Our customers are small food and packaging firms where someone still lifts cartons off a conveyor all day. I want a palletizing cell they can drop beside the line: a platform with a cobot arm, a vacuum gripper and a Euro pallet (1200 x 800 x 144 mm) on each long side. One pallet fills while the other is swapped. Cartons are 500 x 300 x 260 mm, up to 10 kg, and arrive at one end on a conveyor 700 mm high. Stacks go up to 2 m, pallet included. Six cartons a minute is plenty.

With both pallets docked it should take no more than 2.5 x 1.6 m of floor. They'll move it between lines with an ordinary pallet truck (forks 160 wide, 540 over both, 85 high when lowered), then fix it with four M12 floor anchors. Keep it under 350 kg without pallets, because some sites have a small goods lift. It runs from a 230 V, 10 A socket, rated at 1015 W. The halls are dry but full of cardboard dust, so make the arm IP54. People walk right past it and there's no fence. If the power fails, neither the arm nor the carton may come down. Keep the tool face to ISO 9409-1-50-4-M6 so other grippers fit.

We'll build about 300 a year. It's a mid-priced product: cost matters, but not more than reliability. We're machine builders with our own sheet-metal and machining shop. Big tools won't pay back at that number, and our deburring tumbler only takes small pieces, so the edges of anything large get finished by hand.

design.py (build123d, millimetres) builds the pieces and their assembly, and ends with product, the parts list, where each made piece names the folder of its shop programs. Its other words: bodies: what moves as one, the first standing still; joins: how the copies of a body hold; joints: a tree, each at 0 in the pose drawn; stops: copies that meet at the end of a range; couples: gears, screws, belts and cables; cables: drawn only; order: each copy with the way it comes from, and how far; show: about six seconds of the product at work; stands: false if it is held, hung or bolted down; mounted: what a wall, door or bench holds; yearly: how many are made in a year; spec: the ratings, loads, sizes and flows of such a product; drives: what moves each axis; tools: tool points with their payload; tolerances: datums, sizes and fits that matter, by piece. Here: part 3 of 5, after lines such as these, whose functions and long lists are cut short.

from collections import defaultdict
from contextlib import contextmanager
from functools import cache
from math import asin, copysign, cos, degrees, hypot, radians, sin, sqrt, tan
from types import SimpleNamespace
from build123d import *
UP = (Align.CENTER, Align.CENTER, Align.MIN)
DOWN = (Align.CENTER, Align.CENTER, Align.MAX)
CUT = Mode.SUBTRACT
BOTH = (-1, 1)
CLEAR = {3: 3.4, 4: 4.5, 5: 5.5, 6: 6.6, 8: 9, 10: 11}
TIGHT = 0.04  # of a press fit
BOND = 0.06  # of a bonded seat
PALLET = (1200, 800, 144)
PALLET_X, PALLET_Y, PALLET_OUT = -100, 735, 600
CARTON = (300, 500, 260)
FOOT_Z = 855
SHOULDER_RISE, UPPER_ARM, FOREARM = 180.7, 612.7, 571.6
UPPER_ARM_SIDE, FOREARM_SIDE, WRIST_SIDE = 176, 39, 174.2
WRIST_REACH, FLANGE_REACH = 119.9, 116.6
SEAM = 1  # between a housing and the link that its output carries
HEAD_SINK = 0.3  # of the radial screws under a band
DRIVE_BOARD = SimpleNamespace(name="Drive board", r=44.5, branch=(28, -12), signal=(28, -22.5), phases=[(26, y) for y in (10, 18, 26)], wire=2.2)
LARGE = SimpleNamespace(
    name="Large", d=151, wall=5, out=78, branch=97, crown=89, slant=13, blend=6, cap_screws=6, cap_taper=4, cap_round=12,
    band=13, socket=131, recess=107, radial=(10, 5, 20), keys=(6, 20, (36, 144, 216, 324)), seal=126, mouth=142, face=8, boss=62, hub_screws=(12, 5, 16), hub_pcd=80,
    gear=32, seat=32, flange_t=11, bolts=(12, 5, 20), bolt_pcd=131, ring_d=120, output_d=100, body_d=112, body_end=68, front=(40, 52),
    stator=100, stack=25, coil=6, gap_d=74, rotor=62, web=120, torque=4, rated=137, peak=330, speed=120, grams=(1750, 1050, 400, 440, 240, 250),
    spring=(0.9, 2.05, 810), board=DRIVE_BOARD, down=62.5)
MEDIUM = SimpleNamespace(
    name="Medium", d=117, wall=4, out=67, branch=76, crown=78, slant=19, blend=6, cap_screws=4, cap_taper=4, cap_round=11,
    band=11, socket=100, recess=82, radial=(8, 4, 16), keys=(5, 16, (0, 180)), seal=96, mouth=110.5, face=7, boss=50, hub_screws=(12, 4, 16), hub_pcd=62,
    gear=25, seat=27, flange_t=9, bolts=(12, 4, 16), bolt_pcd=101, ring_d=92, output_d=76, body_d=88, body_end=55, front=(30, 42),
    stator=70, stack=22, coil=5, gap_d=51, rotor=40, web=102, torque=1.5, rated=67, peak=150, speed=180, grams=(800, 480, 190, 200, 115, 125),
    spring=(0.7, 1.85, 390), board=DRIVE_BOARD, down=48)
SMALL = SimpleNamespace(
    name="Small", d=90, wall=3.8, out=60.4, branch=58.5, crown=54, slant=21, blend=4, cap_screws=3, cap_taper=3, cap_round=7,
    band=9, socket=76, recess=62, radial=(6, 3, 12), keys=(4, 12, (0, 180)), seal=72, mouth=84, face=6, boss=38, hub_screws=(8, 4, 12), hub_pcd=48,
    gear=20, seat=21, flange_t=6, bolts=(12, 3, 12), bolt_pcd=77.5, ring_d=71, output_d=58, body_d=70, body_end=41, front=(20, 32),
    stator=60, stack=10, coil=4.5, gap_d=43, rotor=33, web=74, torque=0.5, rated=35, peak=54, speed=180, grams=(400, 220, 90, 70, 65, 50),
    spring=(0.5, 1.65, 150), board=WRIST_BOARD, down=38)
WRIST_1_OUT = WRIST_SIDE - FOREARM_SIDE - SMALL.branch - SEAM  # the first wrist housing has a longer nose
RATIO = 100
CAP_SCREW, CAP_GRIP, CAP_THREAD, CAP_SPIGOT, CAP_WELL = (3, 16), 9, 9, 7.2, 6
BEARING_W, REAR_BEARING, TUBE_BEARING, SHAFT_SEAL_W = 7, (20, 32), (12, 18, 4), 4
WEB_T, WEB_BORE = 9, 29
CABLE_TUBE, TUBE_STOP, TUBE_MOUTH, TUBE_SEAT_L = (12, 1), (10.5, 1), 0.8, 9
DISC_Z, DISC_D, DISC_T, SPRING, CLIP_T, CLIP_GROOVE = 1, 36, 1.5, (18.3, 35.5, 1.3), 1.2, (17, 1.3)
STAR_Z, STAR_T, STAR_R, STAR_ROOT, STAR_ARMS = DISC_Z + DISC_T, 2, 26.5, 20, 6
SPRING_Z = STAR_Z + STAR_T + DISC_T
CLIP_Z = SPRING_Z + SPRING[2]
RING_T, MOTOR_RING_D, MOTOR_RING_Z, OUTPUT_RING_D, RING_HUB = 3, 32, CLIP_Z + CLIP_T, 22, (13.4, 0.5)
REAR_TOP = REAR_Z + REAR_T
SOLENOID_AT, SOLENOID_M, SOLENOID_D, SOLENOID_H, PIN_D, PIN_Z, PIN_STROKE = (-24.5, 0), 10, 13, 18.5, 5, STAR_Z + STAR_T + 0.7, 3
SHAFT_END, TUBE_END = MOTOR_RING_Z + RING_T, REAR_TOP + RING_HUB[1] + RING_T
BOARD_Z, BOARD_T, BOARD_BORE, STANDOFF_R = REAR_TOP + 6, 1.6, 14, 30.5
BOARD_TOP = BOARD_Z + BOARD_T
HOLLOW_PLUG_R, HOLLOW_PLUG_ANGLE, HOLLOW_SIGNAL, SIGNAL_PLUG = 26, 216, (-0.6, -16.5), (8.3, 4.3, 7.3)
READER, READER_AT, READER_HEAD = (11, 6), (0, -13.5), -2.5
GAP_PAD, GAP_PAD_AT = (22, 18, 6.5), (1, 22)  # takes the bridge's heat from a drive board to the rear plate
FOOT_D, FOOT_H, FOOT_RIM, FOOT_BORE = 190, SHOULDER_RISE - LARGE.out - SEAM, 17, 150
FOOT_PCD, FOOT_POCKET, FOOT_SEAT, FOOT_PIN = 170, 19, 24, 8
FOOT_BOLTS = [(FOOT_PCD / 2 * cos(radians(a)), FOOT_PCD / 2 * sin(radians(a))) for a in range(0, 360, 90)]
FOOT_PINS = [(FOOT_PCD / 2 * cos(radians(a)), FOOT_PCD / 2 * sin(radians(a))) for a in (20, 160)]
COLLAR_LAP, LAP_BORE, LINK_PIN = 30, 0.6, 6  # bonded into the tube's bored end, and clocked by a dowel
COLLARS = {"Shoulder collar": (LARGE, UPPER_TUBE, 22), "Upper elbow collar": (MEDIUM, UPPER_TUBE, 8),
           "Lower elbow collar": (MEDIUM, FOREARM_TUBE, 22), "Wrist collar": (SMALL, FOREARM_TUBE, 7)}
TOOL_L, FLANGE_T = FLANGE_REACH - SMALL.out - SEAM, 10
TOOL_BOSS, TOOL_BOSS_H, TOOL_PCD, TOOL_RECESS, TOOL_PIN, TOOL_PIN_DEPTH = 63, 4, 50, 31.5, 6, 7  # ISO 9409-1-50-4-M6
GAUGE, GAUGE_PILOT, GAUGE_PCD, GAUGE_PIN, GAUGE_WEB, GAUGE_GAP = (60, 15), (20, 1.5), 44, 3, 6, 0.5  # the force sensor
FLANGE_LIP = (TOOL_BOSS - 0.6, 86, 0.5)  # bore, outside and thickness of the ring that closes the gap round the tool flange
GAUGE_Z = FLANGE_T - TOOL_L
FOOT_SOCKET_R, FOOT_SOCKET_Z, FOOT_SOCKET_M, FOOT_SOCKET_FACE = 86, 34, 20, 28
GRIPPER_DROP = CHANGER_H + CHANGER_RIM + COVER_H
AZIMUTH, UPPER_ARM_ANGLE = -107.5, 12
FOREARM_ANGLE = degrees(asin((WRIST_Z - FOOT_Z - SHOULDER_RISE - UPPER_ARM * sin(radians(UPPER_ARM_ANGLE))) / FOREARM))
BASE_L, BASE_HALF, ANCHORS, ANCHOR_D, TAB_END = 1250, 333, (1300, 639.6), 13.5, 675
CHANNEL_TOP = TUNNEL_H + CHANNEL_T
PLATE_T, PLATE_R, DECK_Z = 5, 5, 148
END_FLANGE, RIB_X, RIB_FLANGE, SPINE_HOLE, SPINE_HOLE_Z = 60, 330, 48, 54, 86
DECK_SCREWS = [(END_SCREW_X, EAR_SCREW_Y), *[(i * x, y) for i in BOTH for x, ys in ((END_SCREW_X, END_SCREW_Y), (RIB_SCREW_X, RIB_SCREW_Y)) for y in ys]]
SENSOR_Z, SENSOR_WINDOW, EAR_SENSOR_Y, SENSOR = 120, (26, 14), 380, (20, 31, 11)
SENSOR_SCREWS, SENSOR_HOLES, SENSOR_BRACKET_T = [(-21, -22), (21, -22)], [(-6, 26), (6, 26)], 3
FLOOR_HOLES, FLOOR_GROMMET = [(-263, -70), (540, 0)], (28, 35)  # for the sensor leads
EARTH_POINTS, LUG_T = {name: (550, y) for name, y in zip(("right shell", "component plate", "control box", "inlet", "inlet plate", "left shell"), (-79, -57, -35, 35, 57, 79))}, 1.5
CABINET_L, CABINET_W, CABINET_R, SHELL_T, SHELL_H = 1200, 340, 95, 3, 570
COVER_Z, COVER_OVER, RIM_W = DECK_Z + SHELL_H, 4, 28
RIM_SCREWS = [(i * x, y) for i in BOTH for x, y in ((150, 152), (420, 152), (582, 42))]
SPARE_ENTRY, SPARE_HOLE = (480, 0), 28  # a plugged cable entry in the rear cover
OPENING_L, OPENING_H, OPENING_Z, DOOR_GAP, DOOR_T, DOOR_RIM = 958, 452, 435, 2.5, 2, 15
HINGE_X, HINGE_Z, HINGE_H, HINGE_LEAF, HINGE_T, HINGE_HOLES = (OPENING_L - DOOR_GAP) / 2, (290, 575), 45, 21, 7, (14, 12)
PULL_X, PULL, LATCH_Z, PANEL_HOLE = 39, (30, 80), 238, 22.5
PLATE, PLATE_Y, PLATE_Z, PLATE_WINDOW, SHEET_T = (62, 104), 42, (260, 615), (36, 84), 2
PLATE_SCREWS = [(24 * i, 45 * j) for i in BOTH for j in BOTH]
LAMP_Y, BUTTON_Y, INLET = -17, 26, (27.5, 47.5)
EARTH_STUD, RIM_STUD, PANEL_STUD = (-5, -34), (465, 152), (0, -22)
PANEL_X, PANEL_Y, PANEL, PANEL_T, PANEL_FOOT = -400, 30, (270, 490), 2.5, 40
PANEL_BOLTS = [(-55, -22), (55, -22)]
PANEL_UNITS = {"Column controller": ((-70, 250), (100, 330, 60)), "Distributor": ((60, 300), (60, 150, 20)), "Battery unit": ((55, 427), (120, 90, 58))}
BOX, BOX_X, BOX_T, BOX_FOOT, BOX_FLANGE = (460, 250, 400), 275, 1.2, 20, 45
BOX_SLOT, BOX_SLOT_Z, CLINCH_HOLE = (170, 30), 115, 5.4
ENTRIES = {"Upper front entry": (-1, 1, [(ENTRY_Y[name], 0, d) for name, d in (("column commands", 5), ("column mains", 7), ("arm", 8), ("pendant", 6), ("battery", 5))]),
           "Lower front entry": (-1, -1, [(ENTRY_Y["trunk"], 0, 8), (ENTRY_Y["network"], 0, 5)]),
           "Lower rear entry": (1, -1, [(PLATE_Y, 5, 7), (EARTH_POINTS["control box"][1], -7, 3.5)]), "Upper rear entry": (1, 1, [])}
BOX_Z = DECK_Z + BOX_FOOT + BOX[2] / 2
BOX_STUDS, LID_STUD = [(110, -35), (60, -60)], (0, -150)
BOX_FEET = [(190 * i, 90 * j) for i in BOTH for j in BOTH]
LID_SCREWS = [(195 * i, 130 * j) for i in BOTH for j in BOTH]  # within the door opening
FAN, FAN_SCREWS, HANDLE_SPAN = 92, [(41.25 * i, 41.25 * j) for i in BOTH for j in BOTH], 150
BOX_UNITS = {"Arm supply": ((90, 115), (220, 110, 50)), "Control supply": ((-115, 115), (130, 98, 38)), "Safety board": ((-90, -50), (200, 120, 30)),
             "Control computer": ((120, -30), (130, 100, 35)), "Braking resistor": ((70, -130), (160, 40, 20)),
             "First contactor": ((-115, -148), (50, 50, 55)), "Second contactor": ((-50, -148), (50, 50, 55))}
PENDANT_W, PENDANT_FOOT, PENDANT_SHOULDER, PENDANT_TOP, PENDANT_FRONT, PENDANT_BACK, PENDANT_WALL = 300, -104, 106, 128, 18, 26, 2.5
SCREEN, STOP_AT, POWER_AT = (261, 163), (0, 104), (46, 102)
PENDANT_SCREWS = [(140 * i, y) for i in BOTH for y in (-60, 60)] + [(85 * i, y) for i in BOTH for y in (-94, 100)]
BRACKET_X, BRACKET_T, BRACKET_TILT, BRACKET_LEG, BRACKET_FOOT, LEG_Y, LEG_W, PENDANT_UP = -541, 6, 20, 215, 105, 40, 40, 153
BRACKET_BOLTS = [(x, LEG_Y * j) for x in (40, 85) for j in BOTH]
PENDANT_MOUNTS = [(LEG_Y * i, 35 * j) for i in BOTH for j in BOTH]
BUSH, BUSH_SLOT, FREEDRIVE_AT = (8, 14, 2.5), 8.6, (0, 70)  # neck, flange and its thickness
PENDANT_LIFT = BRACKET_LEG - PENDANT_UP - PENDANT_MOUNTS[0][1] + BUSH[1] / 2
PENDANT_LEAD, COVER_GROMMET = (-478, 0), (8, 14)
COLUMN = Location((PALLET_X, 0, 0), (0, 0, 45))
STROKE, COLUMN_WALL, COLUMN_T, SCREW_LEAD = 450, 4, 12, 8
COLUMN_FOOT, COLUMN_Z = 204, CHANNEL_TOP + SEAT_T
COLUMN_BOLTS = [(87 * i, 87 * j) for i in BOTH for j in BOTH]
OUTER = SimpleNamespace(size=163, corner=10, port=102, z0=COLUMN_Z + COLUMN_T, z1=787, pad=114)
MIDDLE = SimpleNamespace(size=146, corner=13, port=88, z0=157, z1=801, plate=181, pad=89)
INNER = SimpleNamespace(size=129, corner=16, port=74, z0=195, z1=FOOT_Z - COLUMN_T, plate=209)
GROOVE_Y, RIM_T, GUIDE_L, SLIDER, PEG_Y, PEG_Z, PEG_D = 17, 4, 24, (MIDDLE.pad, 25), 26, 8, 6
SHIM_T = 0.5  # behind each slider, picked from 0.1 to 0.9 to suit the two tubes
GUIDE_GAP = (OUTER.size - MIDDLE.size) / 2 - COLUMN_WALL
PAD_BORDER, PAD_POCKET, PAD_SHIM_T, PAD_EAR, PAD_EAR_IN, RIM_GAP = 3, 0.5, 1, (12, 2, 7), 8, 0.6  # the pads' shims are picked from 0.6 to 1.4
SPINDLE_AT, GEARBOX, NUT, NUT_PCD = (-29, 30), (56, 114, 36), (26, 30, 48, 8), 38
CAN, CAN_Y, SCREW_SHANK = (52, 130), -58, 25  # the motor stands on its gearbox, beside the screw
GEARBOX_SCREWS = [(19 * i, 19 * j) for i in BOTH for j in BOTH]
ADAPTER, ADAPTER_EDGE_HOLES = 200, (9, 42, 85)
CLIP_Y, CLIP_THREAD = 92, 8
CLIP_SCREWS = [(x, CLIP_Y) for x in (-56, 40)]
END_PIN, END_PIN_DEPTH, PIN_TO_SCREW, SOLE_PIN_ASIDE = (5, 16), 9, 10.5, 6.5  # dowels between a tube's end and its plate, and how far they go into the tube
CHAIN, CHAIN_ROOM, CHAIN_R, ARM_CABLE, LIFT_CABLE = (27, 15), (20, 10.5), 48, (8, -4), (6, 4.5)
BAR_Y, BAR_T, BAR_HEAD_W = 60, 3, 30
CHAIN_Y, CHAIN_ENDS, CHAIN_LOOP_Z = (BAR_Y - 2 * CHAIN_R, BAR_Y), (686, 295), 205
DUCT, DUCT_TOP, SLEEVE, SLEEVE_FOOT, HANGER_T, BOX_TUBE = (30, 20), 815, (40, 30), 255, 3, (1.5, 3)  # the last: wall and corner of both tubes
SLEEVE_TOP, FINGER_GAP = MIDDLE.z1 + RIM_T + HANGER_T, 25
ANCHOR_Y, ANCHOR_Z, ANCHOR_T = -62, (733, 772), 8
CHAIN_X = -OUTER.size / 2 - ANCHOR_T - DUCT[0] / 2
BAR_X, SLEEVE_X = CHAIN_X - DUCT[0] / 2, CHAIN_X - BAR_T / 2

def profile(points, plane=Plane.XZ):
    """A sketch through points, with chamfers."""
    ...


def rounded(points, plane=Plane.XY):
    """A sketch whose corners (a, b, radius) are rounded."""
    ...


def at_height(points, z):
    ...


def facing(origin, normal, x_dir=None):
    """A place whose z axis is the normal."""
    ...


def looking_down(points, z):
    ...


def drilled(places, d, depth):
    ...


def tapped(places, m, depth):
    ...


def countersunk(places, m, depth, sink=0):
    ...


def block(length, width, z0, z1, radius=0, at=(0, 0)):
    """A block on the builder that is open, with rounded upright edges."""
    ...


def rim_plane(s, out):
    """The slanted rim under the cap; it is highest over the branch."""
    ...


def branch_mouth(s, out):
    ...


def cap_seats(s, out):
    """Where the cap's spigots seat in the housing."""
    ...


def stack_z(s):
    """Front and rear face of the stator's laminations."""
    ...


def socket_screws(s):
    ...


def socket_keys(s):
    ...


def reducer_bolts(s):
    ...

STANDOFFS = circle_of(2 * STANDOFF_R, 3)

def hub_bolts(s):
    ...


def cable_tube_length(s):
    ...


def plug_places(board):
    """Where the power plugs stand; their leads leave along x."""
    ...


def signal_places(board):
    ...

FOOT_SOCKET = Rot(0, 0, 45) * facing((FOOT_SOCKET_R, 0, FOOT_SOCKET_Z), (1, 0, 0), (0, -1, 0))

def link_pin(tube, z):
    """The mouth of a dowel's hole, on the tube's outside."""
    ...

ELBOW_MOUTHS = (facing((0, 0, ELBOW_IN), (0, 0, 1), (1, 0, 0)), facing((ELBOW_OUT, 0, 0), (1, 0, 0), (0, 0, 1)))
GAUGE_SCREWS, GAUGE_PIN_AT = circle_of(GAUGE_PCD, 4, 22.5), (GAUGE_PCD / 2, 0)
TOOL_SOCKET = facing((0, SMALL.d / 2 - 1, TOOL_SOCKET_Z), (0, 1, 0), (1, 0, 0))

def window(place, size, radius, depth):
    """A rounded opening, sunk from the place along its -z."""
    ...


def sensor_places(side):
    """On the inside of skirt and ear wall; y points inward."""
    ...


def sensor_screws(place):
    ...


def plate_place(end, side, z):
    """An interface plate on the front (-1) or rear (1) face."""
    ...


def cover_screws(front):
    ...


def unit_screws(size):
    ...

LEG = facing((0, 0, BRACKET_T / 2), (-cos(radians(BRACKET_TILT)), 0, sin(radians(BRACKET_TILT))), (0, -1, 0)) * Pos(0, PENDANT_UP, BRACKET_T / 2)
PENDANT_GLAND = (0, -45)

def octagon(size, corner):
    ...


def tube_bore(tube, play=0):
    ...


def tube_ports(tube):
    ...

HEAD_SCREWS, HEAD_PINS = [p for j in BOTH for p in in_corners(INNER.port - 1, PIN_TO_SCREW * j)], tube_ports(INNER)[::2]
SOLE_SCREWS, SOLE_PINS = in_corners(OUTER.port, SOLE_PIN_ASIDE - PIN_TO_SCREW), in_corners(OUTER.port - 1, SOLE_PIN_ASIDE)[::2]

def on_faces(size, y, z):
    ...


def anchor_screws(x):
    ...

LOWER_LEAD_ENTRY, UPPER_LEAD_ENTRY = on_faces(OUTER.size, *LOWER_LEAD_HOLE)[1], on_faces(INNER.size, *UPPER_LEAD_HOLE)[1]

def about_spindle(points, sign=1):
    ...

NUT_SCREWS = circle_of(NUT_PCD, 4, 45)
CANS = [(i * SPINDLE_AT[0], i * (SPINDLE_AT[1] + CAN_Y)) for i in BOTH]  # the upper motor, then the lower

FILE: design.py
def make_carrier(tube):
    """The plate in the foot of a moving tube, which holds its nut and lets the motors through"""
    sign = 1 if tube is MIDDLE else -1
    with BuildPart() as plate:
        extrude(profile(tube_bore(tube, 0.4), Plane.XY), COLUMN_T, dir=(0, 0, -1))
        drilled(about_spindle([(0, 0)], sign), 24 if tube is MIDDLE else NUT[0] + 0.4, COLUMN_T)
        drilled(about_spindle([(0, 0)], -sign), 24 if tube is MIDDLE else NUT[0] + 3, COLUMN_T)
        drilled(about_spindle(NUT_SCREWS, sign), 5, COLUMN_T)
        drilled(CANS, CAN[0] + 3, COLUMN_T)
        if tube is MIDDLE:
            countersunk(about_spindle(GEARBOX_SCREWS, -1), 5, COLUMN_T)
        else:
            with Locations(*[Pos(x, y) * Rot(0, 0, copysign(90, x) - 45) for x, y in CANS]):
                Box(CAN[0], CAN[0] + 3, COLUMN_T, align=(Align.MIN, Align.CENTER, Align.MAX), mode=CUT)
        tapped(on_faces(tube.size - 2 * COLUMN_WALL - 0.4, 0, -COLUMN_T / 2), 4, 9.5)
    return plate.part


def ear_rooms(tube, guided):
    """In the rim's underside, over the ears of the guide pads."""
    with BuildPart() as rooms:
        with BuildSketch() as plan:
            with PolarLocations(guided.size / 2 + PAD_EAR[2] / 2, 4):
                with GridLocations(1, tube.pad - 2 * PAD_EAR_IN, 1, 2):
                    Rectangle(PAD_EAR[2] + 1.4, PAD_EAR[0] + 0.6)
        extrude(plan.sketch, PAD_EAR[1] + 0.2, taper=1)
    return rooms.part


def make_guide_rim(tube, guided):
    """Closes a tube's top, clear of the next tube, and holds its four guide pads down."""
    with BuildPart() as rim:
        extrude(profile(octagon(tube.size + 2, tube.corner), Plane.XY), RIM_T, dir=(0, 0, 1), taper=1)
        extrude(profile(octagon(guided.size + 2 * RIM_GAP, guided.corner), Plane.XY), RIM_T, dir=(0, 0, 1), taper=-1, mode=CUT)
        add(ear_rooms(tube, guided), mode=CUT)
        drilled(at_height(tube_ports(tube), RIM_T), CLEAR[5], RIM_T)
    return rim.part


PAD_BACK = GUIDE_GAP - 0.05 - PAD_SHIM_T  # the floor of the shim's pocket


def pad_pocket(tube):
    return tube.pad - 2 * PAD_BORDER, GUIDE_L - 2 * PAD_BORDER


def make_guide_pad(tube):
    """Hangs on the tube's top by two ears."""
    w, h, reach = PAD_EAR
    with BuildPart() as pad:
        with BuildSketch():
            with Locations((0, -GUIDE_L / 2)):
                RectangleRounded(tube.pad, GUIDE_L, 2)
        extrude(amount=PAD_BACK + PAD_POCKET, taper=1)
        with BuildSketch() as ears:
            with Locations(*[((tube.pad / 2 - PAD_EAR_IN) * i, h / 2 - 0.5) for i in BOTH]):
                Rectangle(w, h + 1)
        extrude(ears.sketch, reach, taper=0.6)
        extrude(profile([(-2, PAD_BACK + PAD_POCKET), (0, PAD_BACK + PAD_POCKET), (0.04, reach), (-2, reach)], Plane.YZ), tube.pad, both=True, mode=CUT)
        window(Pos(0, -GUIDE_L / 2, PAD_BACK + PAD_POCKET), pad_pocket(tube), 2, PAD_POCKET)
    return pad.part


def make_guide_shim(tube):
    width, length = pad_pocket(tube)
    with BuildPart() as shim:
        block(width - 0.5, length - 0.5, 0, PAD_SHIM_T, 2)
    return shim.part


def make_slider():
    with BuildPart() as pad:
        with BuildSketch():
            with Locations((0, SLIDER[1] / 2 - PEG_Z + 1)):
                RectangleRounded(*SLIDER, 3)
        extrude(amount=GUIDE_GAP - SHIM_T - 0.05, taper=2)
        with BuildSketch() as pockets:  # the back is cored out between ribs
            with Locations((0, SLIDER[1] / 2 - PEG_Z + 1)):
                with GridLocations(13, 11, 3, 2):
                    RectangleRounded(11, 9, 1)
                with GridLocations(SLIDER[0] - 14, 11, 2, 2):
                    RectangleRounded(8, 9, 1)
            with Locations(*[(PEG_Y * j, 11) for j in BOTH]):
                RectangleRounded(11, 9, 1)
        extrude(pockets.sketch, 2, mode=CUT)
        with Locations(*[(PEG_Y * j, 0) for j in BOTH]):
            Cylinder((PEG_D + 2 * TIGHT) / 2, 3.5, align=DOWN)
        chamfer(pad.edges().group_by(Axis.Z)[0], 0.5)
        drilled([(PEG_Y * j, 0, 2) for j in BOTH], 3, 5.5)
    return pad.part


def make_slider_shim():
    with BuildPart() as shim:
        block(*SLIDER, 0, SHIM_T, 3, at=(0, SLIDER[1] / 2 - PEG_Z + 1))
        drilled([(PEG_Y * j, 0, SHIM_T) for j in BOTH], PEG_D + 0.4, SHIM_T)
    return shim.part


ADAPTER_EDGE = [facing((BAR_X, y, -COLUMN_T / 2), (-1, 0, 0)) for y in ADAPTER_EDGE_HOLES]


def make_adapter_plate():
    with BuildPart() as plate:
        block(ADAPTER / 2 - BAR_X, ADAPTER, -COLUMN_T, 0, 6, at=((ADAPTER / 2 + BAR_X) / 2, 0))
        tapped(looking_down(CLIP_SCREWS, -COLUMN_T), 4, CLIP_THREAD)
        drilled(FOOT_BOLTS, 8, COLUMN_T)
        drilled(FOOT_PINS, FOOT_PIN, COLUMN_T)
        countersunk(HEAD_SCREWS, 6, COLUMN_T, 0.2)
        drilled(HEAD_PINS, END_PIN[0], COLUMN_T)
        tapped(ADAPTER_EDGE, 5, 9)
    return plate.part


def make_base_socket():
    """With its angled plug, whose cable leaves along x"""
    r = FOOT_SOCKET_M / 2
    with BuildPart() as plug:
        revolve(profile([(0, -22), (8, -22, 1), (8, -14), (r, -14), (r, 0), (13, 0), (13, 4), (11, 4), (11, 34, 2), (0, 34)]), Axis.Z)
        with Locations(facing((0, 0, 24), (1, 0, 0))):
            Cylinder(7, 16, align=UP)
    return plug.part


def make_cable_clip():
    """Hangs on z = 0."""
    with BuildPart() as clip:
        block(10, 17, -1.5, 0, at=(0, -3.5))
        with Locations(facing((0, -12, -5.5), (1, 0, 0))):
            Cylinder(5.45, 10)
            Cylinder(4, 10, mode=CUT)
        drilled([(0, 0)], CLEAR[4], 1.5)
    return clip.part


def make_gear_motor():
    with BuildPart() as motor:
        block(*GEARBOX[:2], -GEARBOX[2], 0, 4, at=(0, CAN_Y / 2))
        with Locations((0, CAN_Y)):
            Cylinder(CAN[0] / 2, CAN[1], align=UP)
        drilled([(0, 0)], 20.1, SCREW_SHANK + 5)
        drilled(GEARBOX_SCREWS + [facing((x, y, -GEARBOX[2]), (0, 0, -1)) for x, y in GEARBOX_SCREWS], 5, 10)
    return motor.part


def make_gear_output():
    with BuildPart() as sleeve:
        revolve(profile([(0, -SCREW_SHANK - 5), (10, -SCREW_SHANK - 5), (10, 0), (5, 0), (5, -SCREW_SHANK - 1), (0, -SCREW_SHANK - 1)]), Axis.Z)
        block(2, 8, -SCREW_SHANK - 1, 0, at=(5, 0))  # drives the screw by its flat
    return sleeve.part


NUT_LOW = MIDDLE.plate + COLUMN_T - OUTER.z0 - GEARBOX[2]  # over the gear motor


def make_lead_screw():
    """Tr16 x 8, with a stop collar at each end of the stroke."""
    top = NUT_LOW + NUT[1] + STROKE
    with BuildPart() as screw:
        revolve(profile([(0, -SCREW_SHANK), (5 - BOND / 2, -SCREW_SHANK, 0.5), (5 - BOND / 2, 0), (7, 0), (7, NUT_LOW - 6), (11, NUT_LOW - 6), (11, NUT_LOW),
                         (8, NUT_LOW), (8, top), (11, top), (11, top + 6), (0, top + 6)]), Axis.Z)
        with Locations((5 - BOND / 2, 0)):
            Box(2, 8, SCREW_SHANK, align=DOWN, mode=CUT)
    return screw.part


def make_lead_nut():
    with BuildPart() as nut:
        revolve(profile([(8.05, 0), (NUT[2] / 2, 0), (NUT[2] / 2, NUT[3]), (NUT[0] / 2, NUT[3]), (NUT[0] / 2, NUT[1], 0.5), (8.05, NUT[1])]), Axis.Z)
        drilled(at_height(NUT_SCREWS, NUT[3]), CLEAR[5], NUT[3])
    return nut.part


CHAIN_END_L, CHAIN_CLAMP_L, CHAIN_END_HOLES, CHAIN_END_THREAD = 30, 16, (4, 13), 6
CHAIN_SCREWS = [[(y, z - dz) for dz in CHAIN_END_HOLES] for y, z in zip(CHAIN_Y, CHAIN_ENDS)]
BAR_SCREWS = [(y, FOOT_Z - COLUMN_T / 2) for y in ADAPTER_EDGE_HOLES[:2]]


def make_chain_bar():
    """Its head stops a finger's room above the sleeve."""
    y0, y1, edge = BAR_Y - DUCT[1] / 2, BAR_Y + DUCT[1] / 2, BAR_Y + BAR_HEAD_W / 2
    low, shoulder, neck = CHAIN_ENDS[1] - CHAIN_END_L, SLEEVE_TOP + FINGER_GAP, FOOT_Z - COLUMN_T - 2
    with BuildPart() as bar:
        extrude(rounded([(y0, low, 3), (y1, low, 3), (y1, shoulder, 2), (edge, shoulder, 2), (edge, FOOT_Z, 3), (0, FOOT_Z, 3), (0, neck, 3), (y0, neck, 3)]), BAR_T, dir=(0, 0, -1))
        drilled(BAR_SCREWS, CLEAR[5], BAR_T)
        countersunk(looking_down(CHAIN_SCREWS[1], -BAR_T), 3, BAR_T)
    return bar.part


def make_box_tube(size, z0, z1):
    """The duct and the sleeve"""
    wall, corner = BOX_TUBE
    with BuildPart() as tube:
        with BuildSketch(Plane.XY.offset(z0)):
            RectangleRounded(*size, corner)
            RectangleRounded(size[0] - 2 * wall, size[1] - 2 * wall, corner - wall, mode=CUT)
        extrude(amount=z1 - z0)
    return tube.part


def make_sleeve_hanger():
    """Lies on the middle rim, under its four screws; the sleeve is welded to its lug."""
    size, back, y0, y1 = MIDDLE.size + 2, SLEEVE_X + SLEEVE[0] / 2, BAR_Y - DUCT[1] / 2, BAR_Y + DUCT[1] / 2
    corners = octagon(size, MIDDLE.corner)
    lug = [(y1 + MIDDLE.corner - size, y1, 3), (back, y1), (back, y0), (-size / 2, y0, 3)]
    with BuildPart() as hanger:
        extrude(rounded([*corners[:3], *lug, *corners[4:]]), HANGER_T, dir=(0, 0, 1))
        extrude(rounded([(*p, 2) for p in octagon(INNER.size + 3, INNER.corner)]), HANGER_T, dir=(0, 0, 1), mode=CUT)
        drilled(at_height(tube_ports(MIDDLE), HANGER_T), CLEAR[5], HANGER_T)
    return hanger.part


def make_chain_anchor():
    y0, y1, y2, low, top = ANCHOR_Y - 9, ANCHOR_Y + 9, CHAIN_Y[0] + 14, CHAIN_ENDS[0] - CHAIN_END_L, ANCHOR_Z[1] + 9
    with BuildPart() as anchor:
        extrude(rounded([(y0, low, 3), (y2, low, 3), (y2, COVER_Z + 14, 4), (y1, COVER_Z + 14, 4), (y1, top, 6), (y0, top, 6)]), ANCHOR_T, dir=(0, 0, -1))
        drilled([(ANCHOR_Y, z) for z in ANCHOR_Z], CLEAR[4], ANCHOR_T)
        countersunk(CHAIN_SCREWS[0], 3, ANCHOR_T)
    return anchor.part


def chain_end_threads(side):
    return [(0, -y, side * DUCT[0] / 2) for y in CHAIN_END_HOLES]


def make_chain_end():
    """The drag chain's end bracket: the last link sits in its pocket and leaves toward -y, and a clamp above it grips both cables."""
    with BuildPart() as end:
        block(DUCT[1], CHAIN_END_L, -DUCT[0] / 2, DUCT[0] / 2, at=(0, -CHAIN_END_L / 2))
        window(facing((0, -CHAIN_END_L, 0), (0, -1, 0), (0, 0, 1)), (CHAIN[0] + 0.4, CHAIN[1] + 0.4), 0.5, CHAIN_END_L - CHAIN_CLAMP_L)
        for d, across in (ARM_CABLE, LIFT_CABLE):
            drilled([facing((0, 0, across), (0, 1, 0))], d, CHAIN_CLAMP_L)
        drilled([facing(p, (0, 0, side)) for side in BOTH for p in chain_end_threads(side)], 3, CHAIN_END_THREAD)
    return end.part


# ---------------------------------------------------------------- what the cell works on

def make_pallet():
    length, width, height = PALLET
    runners = ((-350, 100), (0, 145), (350, 100))
    with BuildPart() as pallet:
        for y, w in runners:
            block(length, w, 0, 22, at=(0, y))
        for x in (72.5 - length / 2, 0, length / 2 - 72.5):
            for y, w in runners:
                block(145, w, 22, 100, at=(x, y))
            block(145, width, 100, height - 22, at=(x, 0))
        for y, w in ((-327.5, 145), (-163.75, 100), (0, 145), (163.75, 100), (327.5, 145)):
            block(length, w, height - 22, height, at=(0, y))
    return pallet.part


def make_carton():
    w, length, h = CARTON
    with BuildPart() as carton:
        Box(w - 2, length - 2, h, align=UP)
        chamfer(carton.edges(), 2)
    return carton.part


# ---------------------------------------------------------------- where every copy goes, in the order of assembly

PLACES, BODIES, JOINS, ORDER = defaultdict(list), defaultdict(list), [], [[]]
JOINTS, COUPLES, DRIVES, STOPS, CABLES, FLOWS, SLIPS, PINS, EARTHS = [], [], [], [], [], [], [], [], {}
X, Y, Z, HERE = Vector(1, 0, 0), Vector(0, 1, 0), Vector(0, 0, 1), Location()
FLIP = Rot(180, 0, 0)


def point(place, p=(0, 0, 0)):
    return (place * Pos(*p)).position


def heading(place, way=(0, 0, 1)):
    return point(place, way) - place.position


def listed(v):
    return [round(a, 4) for a in v]


def copy_of(name, place, body):
    PLACES[name].append(place)
    BODIES[body].append(f"{name}-{len(PLACES[name])}")
    return BODIES[body][-1]


def step(names, way, travel, **more):
    ORDER[-1].append({"put": names, **({"from": listed(way), "travel": travel} if travel else {}), **more})
    return names


def put(name, place, body, travel=30, way=(0, 0, 1), join=None, **more):
    """One copy, which comes along its own axis way; join is (the copy that it is fast to, how)."""
    new, = step([copy_of(name, place, body)], heading(place, way), travel, **more)
    if join:
        JOINS.append([new, *join])
    return new


def put_all(name, places, body, travel=25):
    """Copies that come along their own z; those that are parallel go in one step."""
    batches = defaultdict(list)
    for place in places:
        batches[tuple(listed(heading(place)))].append(copy_of(name, place, body))
    return [new for way, names in batches.items() for new in step(names, way, travel)]


def put_unit(parts, way, travel):
    """The parts (name, place, body) of one bought unit."""
    return step([copy_of(*part) for part in parts], way, travel)


@contextmanager
def group(name, way, travel, lift=0):
    ORDER.append([])
    yield
    steps = ORDER.pop()
    ORDER[-1] += [{"group": name, "steps": steps}, {"put": ["@" + name], **({"path": [listed(Z * lift), listed(way * travel)]} if lift else {"from": listed(way), "travel": travel})}]


def joint(name, kind, on, moves, at, axis, **more):
    JOINTS.append({"name": name, "type": kind, "on": on, "moves": moves, "at": listed(at), "axis": listed(axis), **more})


def over(place, points, z=0, flip=False):
    return [place * Pos(x, y, z) * (FLIP if flip else HERE) for x, y in points]


def earth_screw(name, place):
    """A lug whose toothed washer bites through the paint. Each takes one wire, and its screw holds nothing else."""
    EARTHS[name] = place
    put("Earth lug", place, "platform")
    put("Earth screw", place * Pos(0, 0, LUG_T), "platform")


def earth_stud(name, place, sheet, t):
    """The same on a stud that is pressed into sheet of thickness t."""
    EARTHS[name] = place
    put("Earth stud", place * Pos(0, 0, -t), "platform", 20, (0, 0, -1), (sheet, "press"))
    put("Earth lug", place, "platform", 15)
    put("Earth nut", place * Pos(0, 0, LUG_T), "platform", 15)


def build_base():
    turn, body = Rot(0, 0, 180), "platform"
    channels = [put("Fork channel", HERE, body, 0), put("Fork channel", turn, body, 150)]
    seat = put("Column seat", Pos(PALLET_X, 0, CHANNEL_TOP), body)
    frames = [put("Cross rib", r * Pos(RIB_X, 0, 0), body) for r in (HERE, turn)]
    frames += [put(name, r * Pos(BASE_L / 2, 0, 0), body, 70, (1, 0, 0)) for name, r in (("Rear end plate", HERE), ("Front end plate", turn))]
    floor = put("Floor", Pos(0, 0, DECK_Z), body)
    JOINS.extend([[*channels, "weld"], *[[a, b, "weld"] for a in (seat, *frames) for b in channels], *[[floor, a, "weld"] for a in frames]])  # MAG
    for end, plate in zip((1, -1), frames[2:]):
        put("Spine plug", facing((end * BASE_L / 2, 0, SPINE_HOLE_Z), (end, 0, 0)), body, join=(plate, "snap"))
    for place in over(HERE, FLOOR_HOLES, DECK_Z):
        put("Floor grommet", place, body, join=(floor, "press"))
    for name, at in EARTH_POINTS.items():
        earth_screw("to " + name, Location((*at, DECK_Z), (0, 0, 180)))
    for name, side in (("Left deck", 1), ("Right deck", -1)):
        with group(name.lower(), Z, 160):
            put(name, HERE, body, 0)
            for k, place in enumerate(sensor_places(side)):
                with group(f"{name.lower()} sensor {k + 1}", heading(place, (0, 1, 0)), 30):
                    put("Sensor bracket", place, body, 0)
                    put("Pallet sensor", place, body)
                    put_all("Cap screw M3x16", over(place, SENSOR_HOLES, SENSOR[2] / 2), body)
                put_all("Sunk screw M3x8", sensor_screws(place), body)
        put_all("Button screw M5x10 with thread lock", [Pos(x, side * y, DECK_Z) for x, y in DECK_SCREWS], body)


def hang_door(side, turn, hand):
    name = f"{side} {'rear' if (hand > 0) == (side == 'left') else 'front'} door"
    out, pins = heading(turn, Y), [turn * Pos(hand * HINGE_X, CABINET_W / 2 + HINGE_T, z) * Rot(0, 90 - 90 * hand, 0) for z in HINGE_Z]
    latch = turn * facing((hand * PULL_X, CABINET_W / 2, LATCH_Z), (0, 1, 0), (-1, 0, 0))
    door = put("Left-hand door" if hand > 0 else "Right-hand door", turn, name, 30, Y)
    put("Door pull", latch * Pos(0, OPENING_Z - LATCH_Z, 0), name, join=(door, "snap"))
    for pin in pins:
        put_unit([("Hinge frame leaf", pin, "platform"), ("Hinge door leaf", pin, name)], out, 20)
        for way, t, body in ((1, SHELL_T, "platform"), (-1, DOOR_T, name)):
            put_all("Button screw M5x8 with thread lock", [pin * facing((way * HINGE_HOLES[0], -HINGE_T - t, HINGE_HOLES[1] * j), (0, -1, 0)) for j in BOTH], body)
    _, cam = put_unit([("Latch housing", latch, name), ("Latch cam", latch, name + " latch")], -out, 30)
    put("Latch ring", latch, name)
    joint(name + " latch", "hinge", name, name + " latch", point(latch), out)
    # A door opens once the pallet is out of its bay and the arm is lifted clear
    joint(name, "hinge", "platform", name, point(pins[0]), Z * -hand, range=[0, 180], holds_by=[cam, f"Door keeper-{len(PLACES['Door keeper'])}"],
          after={name + " latch": 180, "lower lift": STROKE, "upper lift": STROKE, side + " pallet": PALLET_OUT})


LAMPS = ("Lamp plate", (("Dome lamp", LAMP_Y), ("Push button", BUTTON_Y)))
BLANK = ("Blank plate", ())
# front low, front high, rear low, rear high
INTERFACE = {"left": (("Socket plate", (("Network socket", 0),)), LAMPS, ("Inlet plate", ()), BLANK), "right": (BLANK, LAMPS, ("Socket plate", (("Air coupling", 0),)), BLANK)}


def build_shells():
    body = "platform"
    for side, y, turn in (("left", 1, HERE), ("right", -1, Rot(0, 0, 180))):
        with group(side + " shell", Y * y, 200, lift=6):
            shell = put("Half shell", turn, body, 0)
            rim = put("Bottom rim", turn * Pos(0, 0, DECK_Z), body, 30, (0, 0, -1), (shell, "weld"))  # both rims: MAG stitches, 25 every 150
            earth_stud(side + " shell", Pos(RIM_STUD[0], RIM_STUD[1] * y, DECK_Z + PLATE_T), rim, PLATE_T)
            put("Top rim", turn * Pos(0, 0, COVER_Z - PLATE_T), body, join=(shell, "weld"))
            put("Door keeper", turn * facing((0, CABINET_W / 2 - DOOR_RIM, DECK_Z + PLATE_T), (0, -1, 0), (1, 0, 0)), body, 30, (0, 1, 0), (rim, "weld"))
            for place, (name, devices) in zip([plate_place(end, y, z) for end in BOTH for z in PLATE_Z], INTERFACE[side]):
                plate = put(name, place, body)
                put_all("Button screw M3x6", over(place, PLATE_SCREWS, SHEET_T), body)
                for device, at in devices:
                    put(device, place * Pos(0, at, SHEET_T), body, 45)
                    put("Panel nut", place * Pos(0, at, 0) * FLIP, body, 45)
                if name == "Inlet plate":
                    put("Mains inlet", place * Pos(0, 0, SHEET_T), body, 40, join=(plate, "snap"))
                    earth_stud("inlet plate", place * Pos(*EARTH_STUD) * FLIP, plate, SHEET_T)
            for hand in BOTH:
                hang_door(side, turn, hand)
        for place in over(turn, RIM_SCREWS, DECK_Z + PLATE_T):
            inward = Vector(-40 * (1 if place.position.X > 0 else -1), 0, 0) if abs(place.position.Y) < PLATE_Y + 1 else Y * -19.5 * y
            put("Button screw M5x10 with thread lock", place, body, 0, path=[listed(Z * 25), listed(inward), listed(Z * SHELL_H)])


def build_component_plate():
    body = "platform"
    panel = Pos(PANEL_X, PANEL_Y, DECK_Z)
    with group("component plate", Z, 600):
        plate = put("Component plate", panel, body, 0)
        earth_stud("component plate", panel * Pos(*PANEL_STUD, PANEL_T) * Rot(0, 0, -90), plate, PANEL_T)
        for name, ((x, z), size) in PANEL_UNITS.items():
            place = panel * facing((x, 0, z), (0, -1, 0), (1, 0, 0))
            put(name, place, body)
            put_all("Button screw M4x8", over(place, unit_screws(size), -PANEL_T, True), body)
    put_all("Button screw M5x8 with thread lock", over(panel, PANEL_BOLTS, PANEL_T), body)


def lift_drive(name, on, moves, motor, nut_place):
    """A lead screw with its nut goes into its gear motor from above. The stage is homed against its lower collar, and counts Hall steps from there.

    5 N m give 1960 N through the screw. The load is 590 N, and the greased guides add up to 650 N when the arm is stretched out at full stroke.
    """
    screw, nut = put_unit([("Lead screw", motor[1], name + " screw"), ("Lead nut", nut_place, moves)], Z, 80)
    JOINS.append([screw, motor[0][1], "glue"])
    joint(name, "slide", on, moves, point(COLUMN, (0, 0, OUTER.z1)), Z, range=[0, STROKE])
    joint(name + " screw", "hinge", on, name + " screw", point(motor[1]), Z)
    COUPLES.append({"follows": name + " screw", "drive": name, "ratio": -360 / SCREW_LEAD, "between": [screw, nut], "unit": True})
    STOPS.extend({"joint": name, "at": at, "between": [nut, screw]} for at in (0, STROKE))
    DRIVES.append({"joint": name, "by": motor[0], "rated": 1500, "peak": 2000, "speed": 40, "brake": True})


def build_column():
    body, mid, top = "platform", "middle tube", "column top"
    lower, upper = COLUMN * Pos(*SPINDLE_AT, OUTER.z0 + GEARBOX[2]), COLUMN * Rot(0, 0, 180) * Pos(*SPINDLE_AT, MIDDLE.plate)
    with group("column", Z, 700):
        sole = put("Column foot", COLUMN * Pos(0, 0, OUTER.z0), body, 0)
        first = put_unit([("Lift motor", lower, body), ("Lift motor output", lower, "lower lift screw")], Z, 30)
        put_all("Sunk screw M5x20", over(COLUMN, about_spindle(GEARBOX_SCREWS), COLUMN_Z, True), body)
        with group("middle carrier", Z, 80):
            put("Middle carrier", COLUMN * Pos(0, 0, MIDDLE.plate + COLUMN_T), mid, 0)
            second = put_unit([("Lift motor", upper, mid), ("Lift motor output", upper, "upper lift screw")], -Z, 30)
            put_all("Sunk screw M5x20", over(upper, GEARBOX_SCREWS, COLUMN_T), mid)
        lift_drive("lower lift", body, mid, (first, lower), lower * Pos(0, 0, NUT_LOW))
        put_all("Cap screw M5x16", over(lower, NUT_SCREWS, NUT_LOW + NUT[3]), mid)
        put("Inner carrier", COLUMN * Pos(0, 0, INNER.plate + COLUMN_T), top, 500)
        lift_drive("upper lift", mid, top, (second, upper), upper * Pos(0, 0, NUT_LOW + NUT[1]) * FLIP)
        put_all("Cap screw M5x16", over(upper, NUT_SCREWS, NUT_LOW + NUT[1]), top)
        for name, tube, carrier in (("Inner tube", INNER, top), ("Middle tube", MIDDLE, mid)):
            part = put(name, COLUMN, carrier, 700)
            put_all("Sunk screw M4x12", [COLUMN * p for p in on_faces(tube.size, 0, tube.plate + COLUMN_T / 2)], carrier)
            seats = [COLUMN * p for p in on_faces(tube.size, 0, tube.z0 + PEG_Z)]
            put_all("Slider shim", seats, carrier, 10)
            # The pegs keep a slider on only until the next tube shuts it in
            JOINS.extend([pad, part, "press"] for pad in put_all("Slider", [p * Pos(0, 0, SHIM_T) for p in seats], carrier, 10))
        put("Outer tube", COLUMN, body, 720)
        put_all("Sunk screw M6x25", over(COLUMN, SOLE_SCREWS, COLUMN_Z, True), body)  # with thread lock
        JOINS.extend([pin, sole, "press"] for pin in put_all("Dowel 5x16", over(COLUMN, SOLE_PINS, OUTER.z0 + END_PIN_DEPTH, True), body))
        for name, guide, tube, guided, carrier in (("Outer rim", "Wide guide", OUTER, MIDDLE, body), ("Middle rim", "Guide", MIDDLE, INNER, mid)):
            for k, place in enumerate(on_faces(guided.size + 0.1, 0, tube.z1)):
                with group(f"{name.lower()} pad {k + 1}", Z, 90):
                    put(guide + " pad", COLUMN * place, carrier, 0)
                    put(guide + " shim", COLUMN * place * Pos(0, -GUIDE_L / 2, PAD_BACK), carrier, 10)
            put(name, COLUMN * Pos(0, 0, tube.z1), carrier, 90)
            if tube is OUTER:
                put_all("Button screw M5x12 with thread lock", over(COLUMN, tube_ports(tube), tube.z1 + RIM_T), carrier)
        with group("chain sleeve", Z, 90):
            hanger = put("Sleeve hanger", COLUMN * Pos(0, 0, SLEEVE_TOP - HANGER_T), mid, 0)
            put("Chain sleeve", COLUMN * Pos(SLEEVE_X, BAR_Y), mid, 20, (-1, 0, 0), (hanger, "weld"))
        put_all("Button screw M5x16 with thread lock", over(COLUMN, tube_ports(MIDDLE), SLEEVE_TOP), mid)
        for place, tube, carrier in ((LOWER_LEAD_ENTRY, "Outer tube-1", body), (UPPER_LEAD_ENTRY, "Inner tube-1", top)):
            put("Column grommet", COLUMN * place, carrier, 10, join=(tube, "press"))
    put_all("Cap screw M10x30", over(COLUMN, COLUMN_BOLTS, OUTER.z0), body, 35)
    side = lambda x: COLUMN * facing((x, 0, 0), (1, 0, 0), (0, 1, 0))
    fixed_end, moving_end = (side(CHAIN_X) * Pos(y, z) for y, z in zip(CHAIN_Y, CHAIN_ENDS))
    with group("column head", Z, 620):  # the chain goes down the sleeve ahead of the bar
        plate = put("Adapter plate", COLUMN * Pos(0, 0, FOOT_Z), top, 0)
        JOINS.extend([pin, plate, "press"] for pin in put_all("Dowel 8x20", over(COLUMN, FOOT_PINS, FOOT_Z - COLUMN_T), top))
        for place in over(COLUMN, CLIP_SCREWS, FOOT_Z - COLUMN_T):
            put("Cable clip", place, top, 15, (0, 0, -1))
        put_all("Button screw M4x8", over(COLUMN, CLIP_SCREWS, FOOT_Z - COLUMN_T - 1.5, True), top, 15)
        with group("chain bar", heading(COLUMN, -X), 45):
            bar = put("Chain bar", side(BAR_X), top, 0)
            put("Cable duct", COLUMN * Pos(CHAIN_X, BAR_Y), top, 20, (1, 0, 0), (bar, "weld"))  # stitches, ground flush
            put("Chain end", moving_end, top)
            put_all("Sunk screw M3x8", over(side(BAR_X - BAR_T), CHAIN_SCREWS[1], flip=True), top)
        put_all("Button screw M5x10 with thread lock", over(side(BAR_X - BAR_T), BAR_SCREWS, flip=True), top)
    put_all("Sunk screw M6x25", over(COLUMN, HEAD_SCREWS, FOOT_Z - 0.2), top)  # with thread lock
    JOINS.extend([pin, plate, "press"] for pin in put_all("Dowel 5x16", over(COLUMN, HEAD_PINS, INNER.z1 - END_PIN_DEPTH), top))
    with group("chain anchor", heading(COLUMN, -X), 20):
        put("Chain anchor", side(-OUTER.size / 2), body, 0)
        put("Chain end", fixed_end, body, 20, (0, 0, -1))
        put_all("Sunk screw M3x12", over(side(-OUTER.size / 2), CHAIN_SCREWS[0]), body)
    put_all("Button screw M4x12", [COLUMN * p for p in anchor_screws(OUTER.size / 2 + ANCHOR_T)], body)


BOX_AT = Pos(BOX_X, 0, BOX_Z)
PENDANT = Pos(BRACKET_X, 0, COVER_Z + PLATE_T) * LEG * Pos(0, 0, PENDANT_BACK)

def box_unit(name):
    (x, z), _ = BOX_UNITS[name]
    return BOX_AT * facing((x, BOX[1] / 2 - BOX_T, z), (0, -1, 0), (1, 0, 0))


def into_box(place, lift):
    """Off its seat, clear of the flanges, and out through the open front."""
    return [listed(heading(place) * lift), listed(X * (40 if place.position.X < BOX_X else -40)), listed(Y * -300)]


def build_control_box():
    body = "platform"
    put_all("Box foot", over(Pos(BOX_X, 0, DECK_Z), BOX_FEET), body)
    with group("control box", Z, 600):
        case = put("Box case", BOX_AT, body, 0)
        for name, place in zip(("control box", "to lid"), over(BOX_AT, BOX_STUDS, BOX_T - BOX[2] / 2)):
            earth_stud(name, place, case, BOX_T)
        for way, turn in ((1, HERE), (-1, Rot(0, 180, 0))):
            end = put("Box end", BOX_AT * turn, body, 40, (1, 0, 0), (case, "weld"))
            for x, z in LID_SCREWS[2:]:
                place = BOX_AT * turn * facing((x, SHEET_T - BOX[1] / 2, z), (0, 1, 0))
                put("Clinch nut", place, body, 0, join=(end, "press"), path=into_box(place, 10))
            for name, (i, j, _) in ENTRIES.items():
                if i == way:
                    put(name, BOX_AT * facing((i * BOX[0] / 2, 0, BOX_SLOT_Z * j), (i, 0, 0), (0, i, 0)), body, 10, join=(end, "press"))
        for name, end in (("Box fan", 1), ("Box filter", -1)):
            place = BOX_AT * facing((end * (BOX[0] / 2 - SHEET_T), 0, 0), (-end, 0, 0), (0, 1, 0))
            put(name, place, body, 0, path=into_box(place, 60))
            put_all("Button screw M4x10", over(place, FAN_SCREWS, -SHEET_T, True), body)
        put("Box handle", BOX_AT * Pos(0, 0, BOX[2] / 2), body)
        put_all("Button screw M6x12", over(BOX_AT, [(HANDLE_SPAN / 2 * i, 0) for i in BOTH], BOX[2] / 2 - BOX_T, True), body)
        for name, (_, size) in BOX_UNITS.items():
            put(name, box_unit(name), body, 0, path=into_box(box_unit(name), 60))
            put_all("Button screw M4x8", over(box_unit(name), unit_screws(size), -BOX_T, True), body)
    for place in over(BOX_AT, BOX_FEET, BOX_T - BOX[2] / 2):
        put("Button screw M5x10 with thread lock", place, body, 0, path=into_box(place, 20))
    lid = BOX_AT * facing((0, -BOX[1] / 2, 0), (0, -1, 0), (1, 0, 0))
    with group("box lid", -Y, 20):
        earth_stud("lid", lid * Pos(*LID_STUD) * FLIP, put("Box lid", lid, body, 0), BOX_T)
    put_all("Button screw M4x8", over(lid, LID_SCREWS, BOX_T), body)


def build_top():
    body, top = "platform", Pos(0, 0, COVER_Z + PLATE_T)
    for name, front in (("Rear cover", False), ("Front cover", True)):
        cover = put(name, top, body, 200, heading(COLUMN, -X) if front else X)
        put_all("Sunk screw M5x10", over(top, cover_screws(front)), body)
    put("Grommet", top * Pos(*PENDANT_LEAD), body, join=(cover, "press"))
    put("Cover plug", top * Pos(*SPARE_ENTRY), body, join=("Rear cover-1", "snap"))
    put("Pendant bracket", top * Pos(BRACKET_X, 0, 0), body)
    put_all("Button screw M5x12 with thread lock", over(top * Pos(BRACKET_X, 0, 0), BRACKET_BOLTS, BRACKET_T), body, 14)


def build_pendant():
    body, back, up = "pendant", PENDANT * Rot(0, 180, 0), heading(PENDANT, Y)
    with group("pendant", up, PENDANT_LIFT + 10):
        put("Pendant front", PENDANT, body, 0)
        put("Touch screen", PENDANT, body, 30, (0, 0, -1))
        put("Emergency stop", PENDANT * Pos(*STOP_AT, PENDANT_FRONT), body, 40)
        put("Panel nut", PENDANT * Pos(*STOP_AT, PENDANT_FRONT - PENDANT_WALL) * FLIP, body, 40)
        put("Power button", PENDANT * Pos(*POWER_AT, PENDANT_FRONT), body)
        put("Button nut", PENDANT * Pos(*POWER_AT, PENDANT_FRONT - PENDANT_WALL) * FLIP, body)
        with group("pendant back", heading(back), 30):
            put("Pendant back", back, body, 0)
            for name, nut, at in (("Pendant gland", "Gland nut", PENDANT_GLAND), ("Freedrive button", "Button nut", FREEDRIVE_AT)):
                put(name, back * Pos(*at, PENDANT_BACK), body)
                put(nut, back * Pos(*at, PENDANT_BACK - PENDANT_WALL) * FLIP, body)
        put_all("Shell screw", over(PENDANT, PENDANT_SCREWS, -PENDANT_WALL, True), body, 40)
        put_all("Pendant bush", over(back, PENDANT_MOUNTS, PENDANT_BACK), body)
        put_all("Bush screw", over(back, PENDANT_MOUNTS, PENDANT_BACK + BRACKET_T + 0.5 + BUSH[2]), body)
    joint("pendant", "slide", "platform", body, point(PENDANT), up, range=[0, PENDANT_LIFT], comes_out=True, lifts_off=True)


# The arm's plane, and its joint centres
REACH = Vector(cos(radians(AZIMUTH)), sin(radians(AZIMUTH)), 0)
SIDE = REACH.cross(Z)
UPPER = REACH * cos(radians(UPPER_ARM_ANGLE)) + Z * sin(radians(UPPER_ARM_ANGLE))
LOWER = REACH * cos(radians(FOREARM_ANGLE)) + Z * sin(radians(FOREARM_ANGLE))
SHOULDER = Vector(PALLET_X, 0, FOOT_Z + SHOULDER_RISE)
ELBOW = SHOULDER + UPPER * UPPER_ARM
WRIST = ELBOW + LOWER * FOREARM
HAND = WRIST + SIDE * WRIST_SIDE + REACH * WRIST_REACH
FOOT_AT, ELBOW_AT = COLUMN * Pos(0, 0, FOOT_Z), facing(ELBOW + SIDE * FOREARM_SIDE, SIDE, LOWER)
TOOL_AT, GRIPPER = Pos(HAND - Z * (SMALL.out + SEAM)), Pos(HAND - Z * (FLANGE_REACH + GRIPPER_DROP))


def module(name, s, out, housing, at, body, mouth, carries):
    """A joint: its housing is part of body, and its hub sits in the socket at mouth, on the body carries."""
    return SimpleNamespace(name=name, s=s, out=out, housing=housing, at=at, body=body, mouth=mouth, carries=carries, branch=at * branch_mouth(s, out))


J1 = module("base", LARGE, LARGE.out, "Large housing", facing(SHOULDER - Z * LARGE.out, Z, SIDE), "shoulder link", FOOT_AT * Pos(0, 0, FOOT_H), "column top")
J2 = module("shoulder", LARGE, LARGE.out, "Large housing", facing(SHOULDER + SIDE * (UPPER_ARM_SIDE - LARGE.out), SIDE, UPPER), "upper arm", J1.branch, J1.body)
J3 = module("elbow", MEDIUM, MEDIUM.out, "Medium housing", facing(ELBOW + SIDE * (UPPER_ARM_SIDE - MEDIUM.out), SIDE, -UPPER), "upper arm", ELBOW_AT * ELBOW_MOUTHS[0], "forearm")
J4 = module("wrist 1", SMALL, WRIST_1_OUT, "Long small housing", facing(WRIST + SIDE * (FOREARM_SIDE + WRIST_1_OUT), -SIDE, -LOWER), "forearm", None, "first wrist link")
J5 = module("wrist 2", SMALL, SMALL.out, "Small housing", facing(WRIST + SIDE * WRIST_SIDE + REACH * SMALL.out, -REACH, -SIDE), J4.carries, None, "second wrist link")
J6 = module("wrist 3", SMALL, SMALL.out, "Small housing", facing(HAND - Z * SMALL.out, Z, -REACH), J5.carries, TOOL_AT, "tool")
J4.mouth, J5.mouth = J5.branch, J6.branch
J1.row, J2.row, J3.row, J4.row, J5.row, J6.row = heading(FOOT_AT * FOOT_SOCKET, X), *[heading(j.at, Y) for j in (J1, J4, J5, J6, J6)]  # how the leads lie side by side in each hub


def build_brake(j, rear, shaft):
    """The slip clutch on the shaft's end, and the motor's encoder ring behind it."""
    rotor, name = j.name + " rotor", j.name + " brake star"
    put("Brake disc", rear * Pos(0, 0, DISC_Z), rotor, 60)
    star = put("Brake star", rear * Pos(0, 0, STAR_Z), name, 60)
    disc = put("Brake disc", rear * Pos(0, 0, STAR_Z + STAR_T), rotor, 60)
    put(j.s.name + " disc spring", rear * Pos(0, 0, SPRING_Z), rotor, 60)
    put("Circlip", rear * Pos(0, 0, CLIP_Z), rotor, 60)
    put("Motor encoder ring", rear * Pos(0, 0, MOTOR_RING_Z), rotor, 60, join=(shaft, "glue"))
    SLIPS.append((j, name, [disc, star]))


def build_rear_plate(j, rear, tube):
    body, top, pin = j.body, rear * Pos(0, 0, REAR_TOP), j.name + " brake pin"
    put_all("Standoff", over(rear, STANDOFFS), body, 60)
    with group(j.name + " rear plate", heading(rear), 60):
        plate = put("Rear plate", top, body, 0)
        outer, inner = put_unit([(f"Tube bearing {side} ring", top * Pos(0, 0, -TUBE_BEARING[2]), on) for side, on in (("outer", body), ("inner", j.carries))], heading(rear), 15)
        solenoid = put_unit([("Brake solenoid", top * Pos(*SOLENOID_AT), body), ("Brake pin", top * Pos(*SOLENOID_AT), pin)], heading(rear), 20)
    JOINS.extend([[outer, plate, "press"], [inner, tube, "glue"]])
    put_all("Board standoff", over(top, STANDOFFS), body, 60)
    if j.s.board is DRIVE_BOARD:
        put("Gap pad", top * Pos(*GAP_PAD_AT), body, 60, join=(plate, "glue"))
    put("Output encoder ring", j.mouth * Pos(0, 0, SEAM + j.s.web + TUBE_END - RING_T), j.carries, 60, join=(tube, "glue"))
    PINS.append((j, pin, solenoid))


def build_board(j, rear):
    body, top = j.body, rear * Pos(0, 0, BOARD_TOP)
    with group(j.name + " board", heading(rear), 60):
        board = put(j.s.board.name, rear * Pos(0, 0, BOARD_Z), body, 0)
        put("Encoder reader", rear * Pos(*READER_AT, BOARD_Z), body, 10, (0, 0, -1), (board, "solder"))
        put("Cable holder", top * Rot(0, 0, HOLLOW_PLUG_ANGLE), body, 10, join=(board, "press"))
        plugs = [plug for role, place in plug_places(j.s.board).items() for plug in put_all("Phase plug" if role in "UVW" else "Bus plug", [top * place], body, 10)]
        plugs += put_all("Signal plug", [top * place for place in signal_places(j.s.board).values()], body, 10)
    JOINS.extend([plug, board, "solder"] for plug in plugs)
    put_all("Button screw M3x5", over(top, STANDOFFS), body, 50)


def build_joint(j):
    s, n, at, body, rotor = j.s, j.s.name, j.at, j.body, j.name + " rotor"
    hub_at, front, back, rear = j.mouth * Pos(0, 0, SEAM), heading(at, -Z), (0, 0, -1), at * Pos(0, 0, s.web)
    coils, bearing = at * Pos(0, 0, stack_z(s)[0]), rear * Pos(0, 0, -WEB_T)
    housing = put(j.housing, at, body, 0)
    stator, _ = put_unit([(n + " stator", coils, body), (n + " windings", coils, body)], front, s.web)
    put("Bearing shim", bearing * Pos(0, 0, BEARING_W), body, s.web, back)
    outer, inner = put_unit([("Small bearing outer ring", bearing, body), ("Small bearing inner ring", bearing, rotor)], front, s.web)
    with group(rotor, front, s.web + 20):
        shaft = put(n + " motor shaft", at, rotor, 0)
        magnets = put(n + " rotor", coils, rotor, s.web, back, (shaft, "glue"))
    with group(j.name + " reducer", front, s.body_end + 5):
        spline, cup, cam = put_unit([(n + " circular spline", at, body), (n + " flexspline", hub_at, j.carries), (n + " wave generator", at, rotor)], front, 0)
        put(n + " shaft seal", at * Pos(0, 0, s.body_end + 1) * FLIP, body, 15, back, (spline, "press"))  # keeps the grease from motor and brake
    put_all(f"Cap screw M{s.bolts[1]}x{s.bolts[2]}", over(at, reducer_bolts(s), s.seat - s.flange_t, True), body, 50)
    put(n + " lip seal", at * Pos(0, 0, 1), body, 15, back, (housing, "press"))
    with group(j.name + " hub", front, cable_tube_length(s) + 5):
        hub = put(n + " hub", hub_at, j.carries, 0)
        nose = put_unit([(n + " bearing outer ring", hub_at * Pos(0, 0, s.face + 2), j.carries), (n + " bearing inner ring", at * Pos(0, 0, s.face + 2), rotor)], -front, 15)
        tube = put(n + " cable tube", hub_at * Pos(0, 0, TUBE_STOP[1]), j.carries, 25, join=(hub, "glue"))
    put_all(f"Cap screw M{s.hub_screws[1]}x{s.hub_screws[2]}", over(hub_at, hub_bolts(s), flip=True), j.carries, 35)
    put("Hub grip", facing(point(hub_at), -front, j.row.cross(-front)), j.carries, 15, back, (tube, "press"))
    JOINS.extend([[stator, housing, "glue"], [outer, housing, "press"], [nose[0], hub, "press"], *[[a, shaft, "press"] for a in (inner, nose[1], cam)]])
    build_brake(j, rear, shaft)
    build_rear_plate(j, rear, tube)
    build_board(j, rear)
    ratio = RATIO if j in (J1, J2) else -RATIO  # base and shoulder turn their housings about a hub that stands
    COUPLES.append({"follows": rotor, "drive": j.name, "ratio": ratio, "between": [cam, cup], "unit": True})
    DRIVES.append({"joint": j.name, "by": [stator, magnets], "rated": s.rated, "peak": s.peak, "speed": s.speed, "brake": True})
    return hub


def close_joint(j):
    """Once the joints are coupled, and their leads threaded and plugged in."""
    s, at, housing = j.s, j.at, next(name for name in BODIES[j.body] if name.startswith(j.housing))
    put(s.name + " gasket", at * rim_plane(s, j.out).location, j.body, 60, (sin(radians(s.slant)), 0, cos(radians(s.slant))), (housing, "glue"))  # self-adhesive
    put(s.name + " cap", at * Pos(0, 0, j.out), j.body, 60)
    put_all("Cap screw M3x16", [at * Pos(x, y, z + CAP_GRIP) for x, y, z in cap_seats(s, j.out)], j.body, 55)


def fasten(s, mouth, body, spigot, band=None):
    """Radial dowels and screws into the copy spigot, the screws with thread lock, and the band that covers them. To part the coupling, the dowels are driven on inward."""
    d, length, _ = s.keys
    pins = put_all(f"Dowel {d}x{length}", [mouth * p * Pos(0, 0, -HEAD_SINK - length) for p in socket_keys(s)], body, length + (30 if s is LARGE else 2))
    JOINS.extend([pin, spigot, "press"] for pin in pins)
    put_all(f"Sunk screw M{s.radial[1]}x{s.radial[2]}", [mouth * p * Pos(0, 0, -HEAD_SINK) for p in socket_screws(s)], body, s.radial[2] + 2)
    put(band or s.name + " band", mouth, body, 0, in_place="opened")  # it is rolled on over the joint


def build_link(name, tube, first, second, body):
    """A tube with a collar bonded and pinned into each end; first and second are (collar, mouth)."""
    collars = []
    with group(name, heading(first[1]), 30):
        part = put(tube, first[1] * Pos(0, 0, COLLARS[first[0]][2]), body, 0)
        for collar, mouth in (first, second):
            _, size, length = COLLARS[collar]
            collars.append(put(collar, mouth, body, 40, (0, 0, -1), (part, "glue")))
            put("Dowel 6x12", mouth * link_pin(size, length + COLLAR_LAP / 2) * Pos(0, 0, -12), body, 15, join=(collars[-1], "press"))
    fasten(COLLARS[first[0]][0], first[1], body, collars[0])
    return collars[1]


def build_tool_flange(hub):
    body, face, sensor = "tool", TOOL_AT * Pos(0, 0, -TOOL_L), TOOL_AT * Pos(0, 0, GAUGE_Z)
    with group("tool flange", -Z, 30):
        housing = put("Sensor housing", TOOL_AT, body, 0)
        put("Tool socket", TOOL_AT * TOOL_SOCKET, body)
        put("Force sensor", sensor, body, 30, (0, 0, -1))
        put_all("Cap screw M4x12", over(sensor, GAUGE_SCREWS, GAUGE[1] + GAUGE_WEB), body, 40)
        put("Tool flange", face, body, 20, (0, 0, -1))
        put_all("Sunk screw M4x16", over(face, GAUGE_SCREWS, HEAD_SINK, True), body)
        put("Flange lip", face * Pos(0, 0, TOOL_BOSS_H - FLANGE_LIP[2]), body, 20, (0, 0, -1), (housing, "glue"))
    fasten(SMALL, TOOL_AT, body, hub)
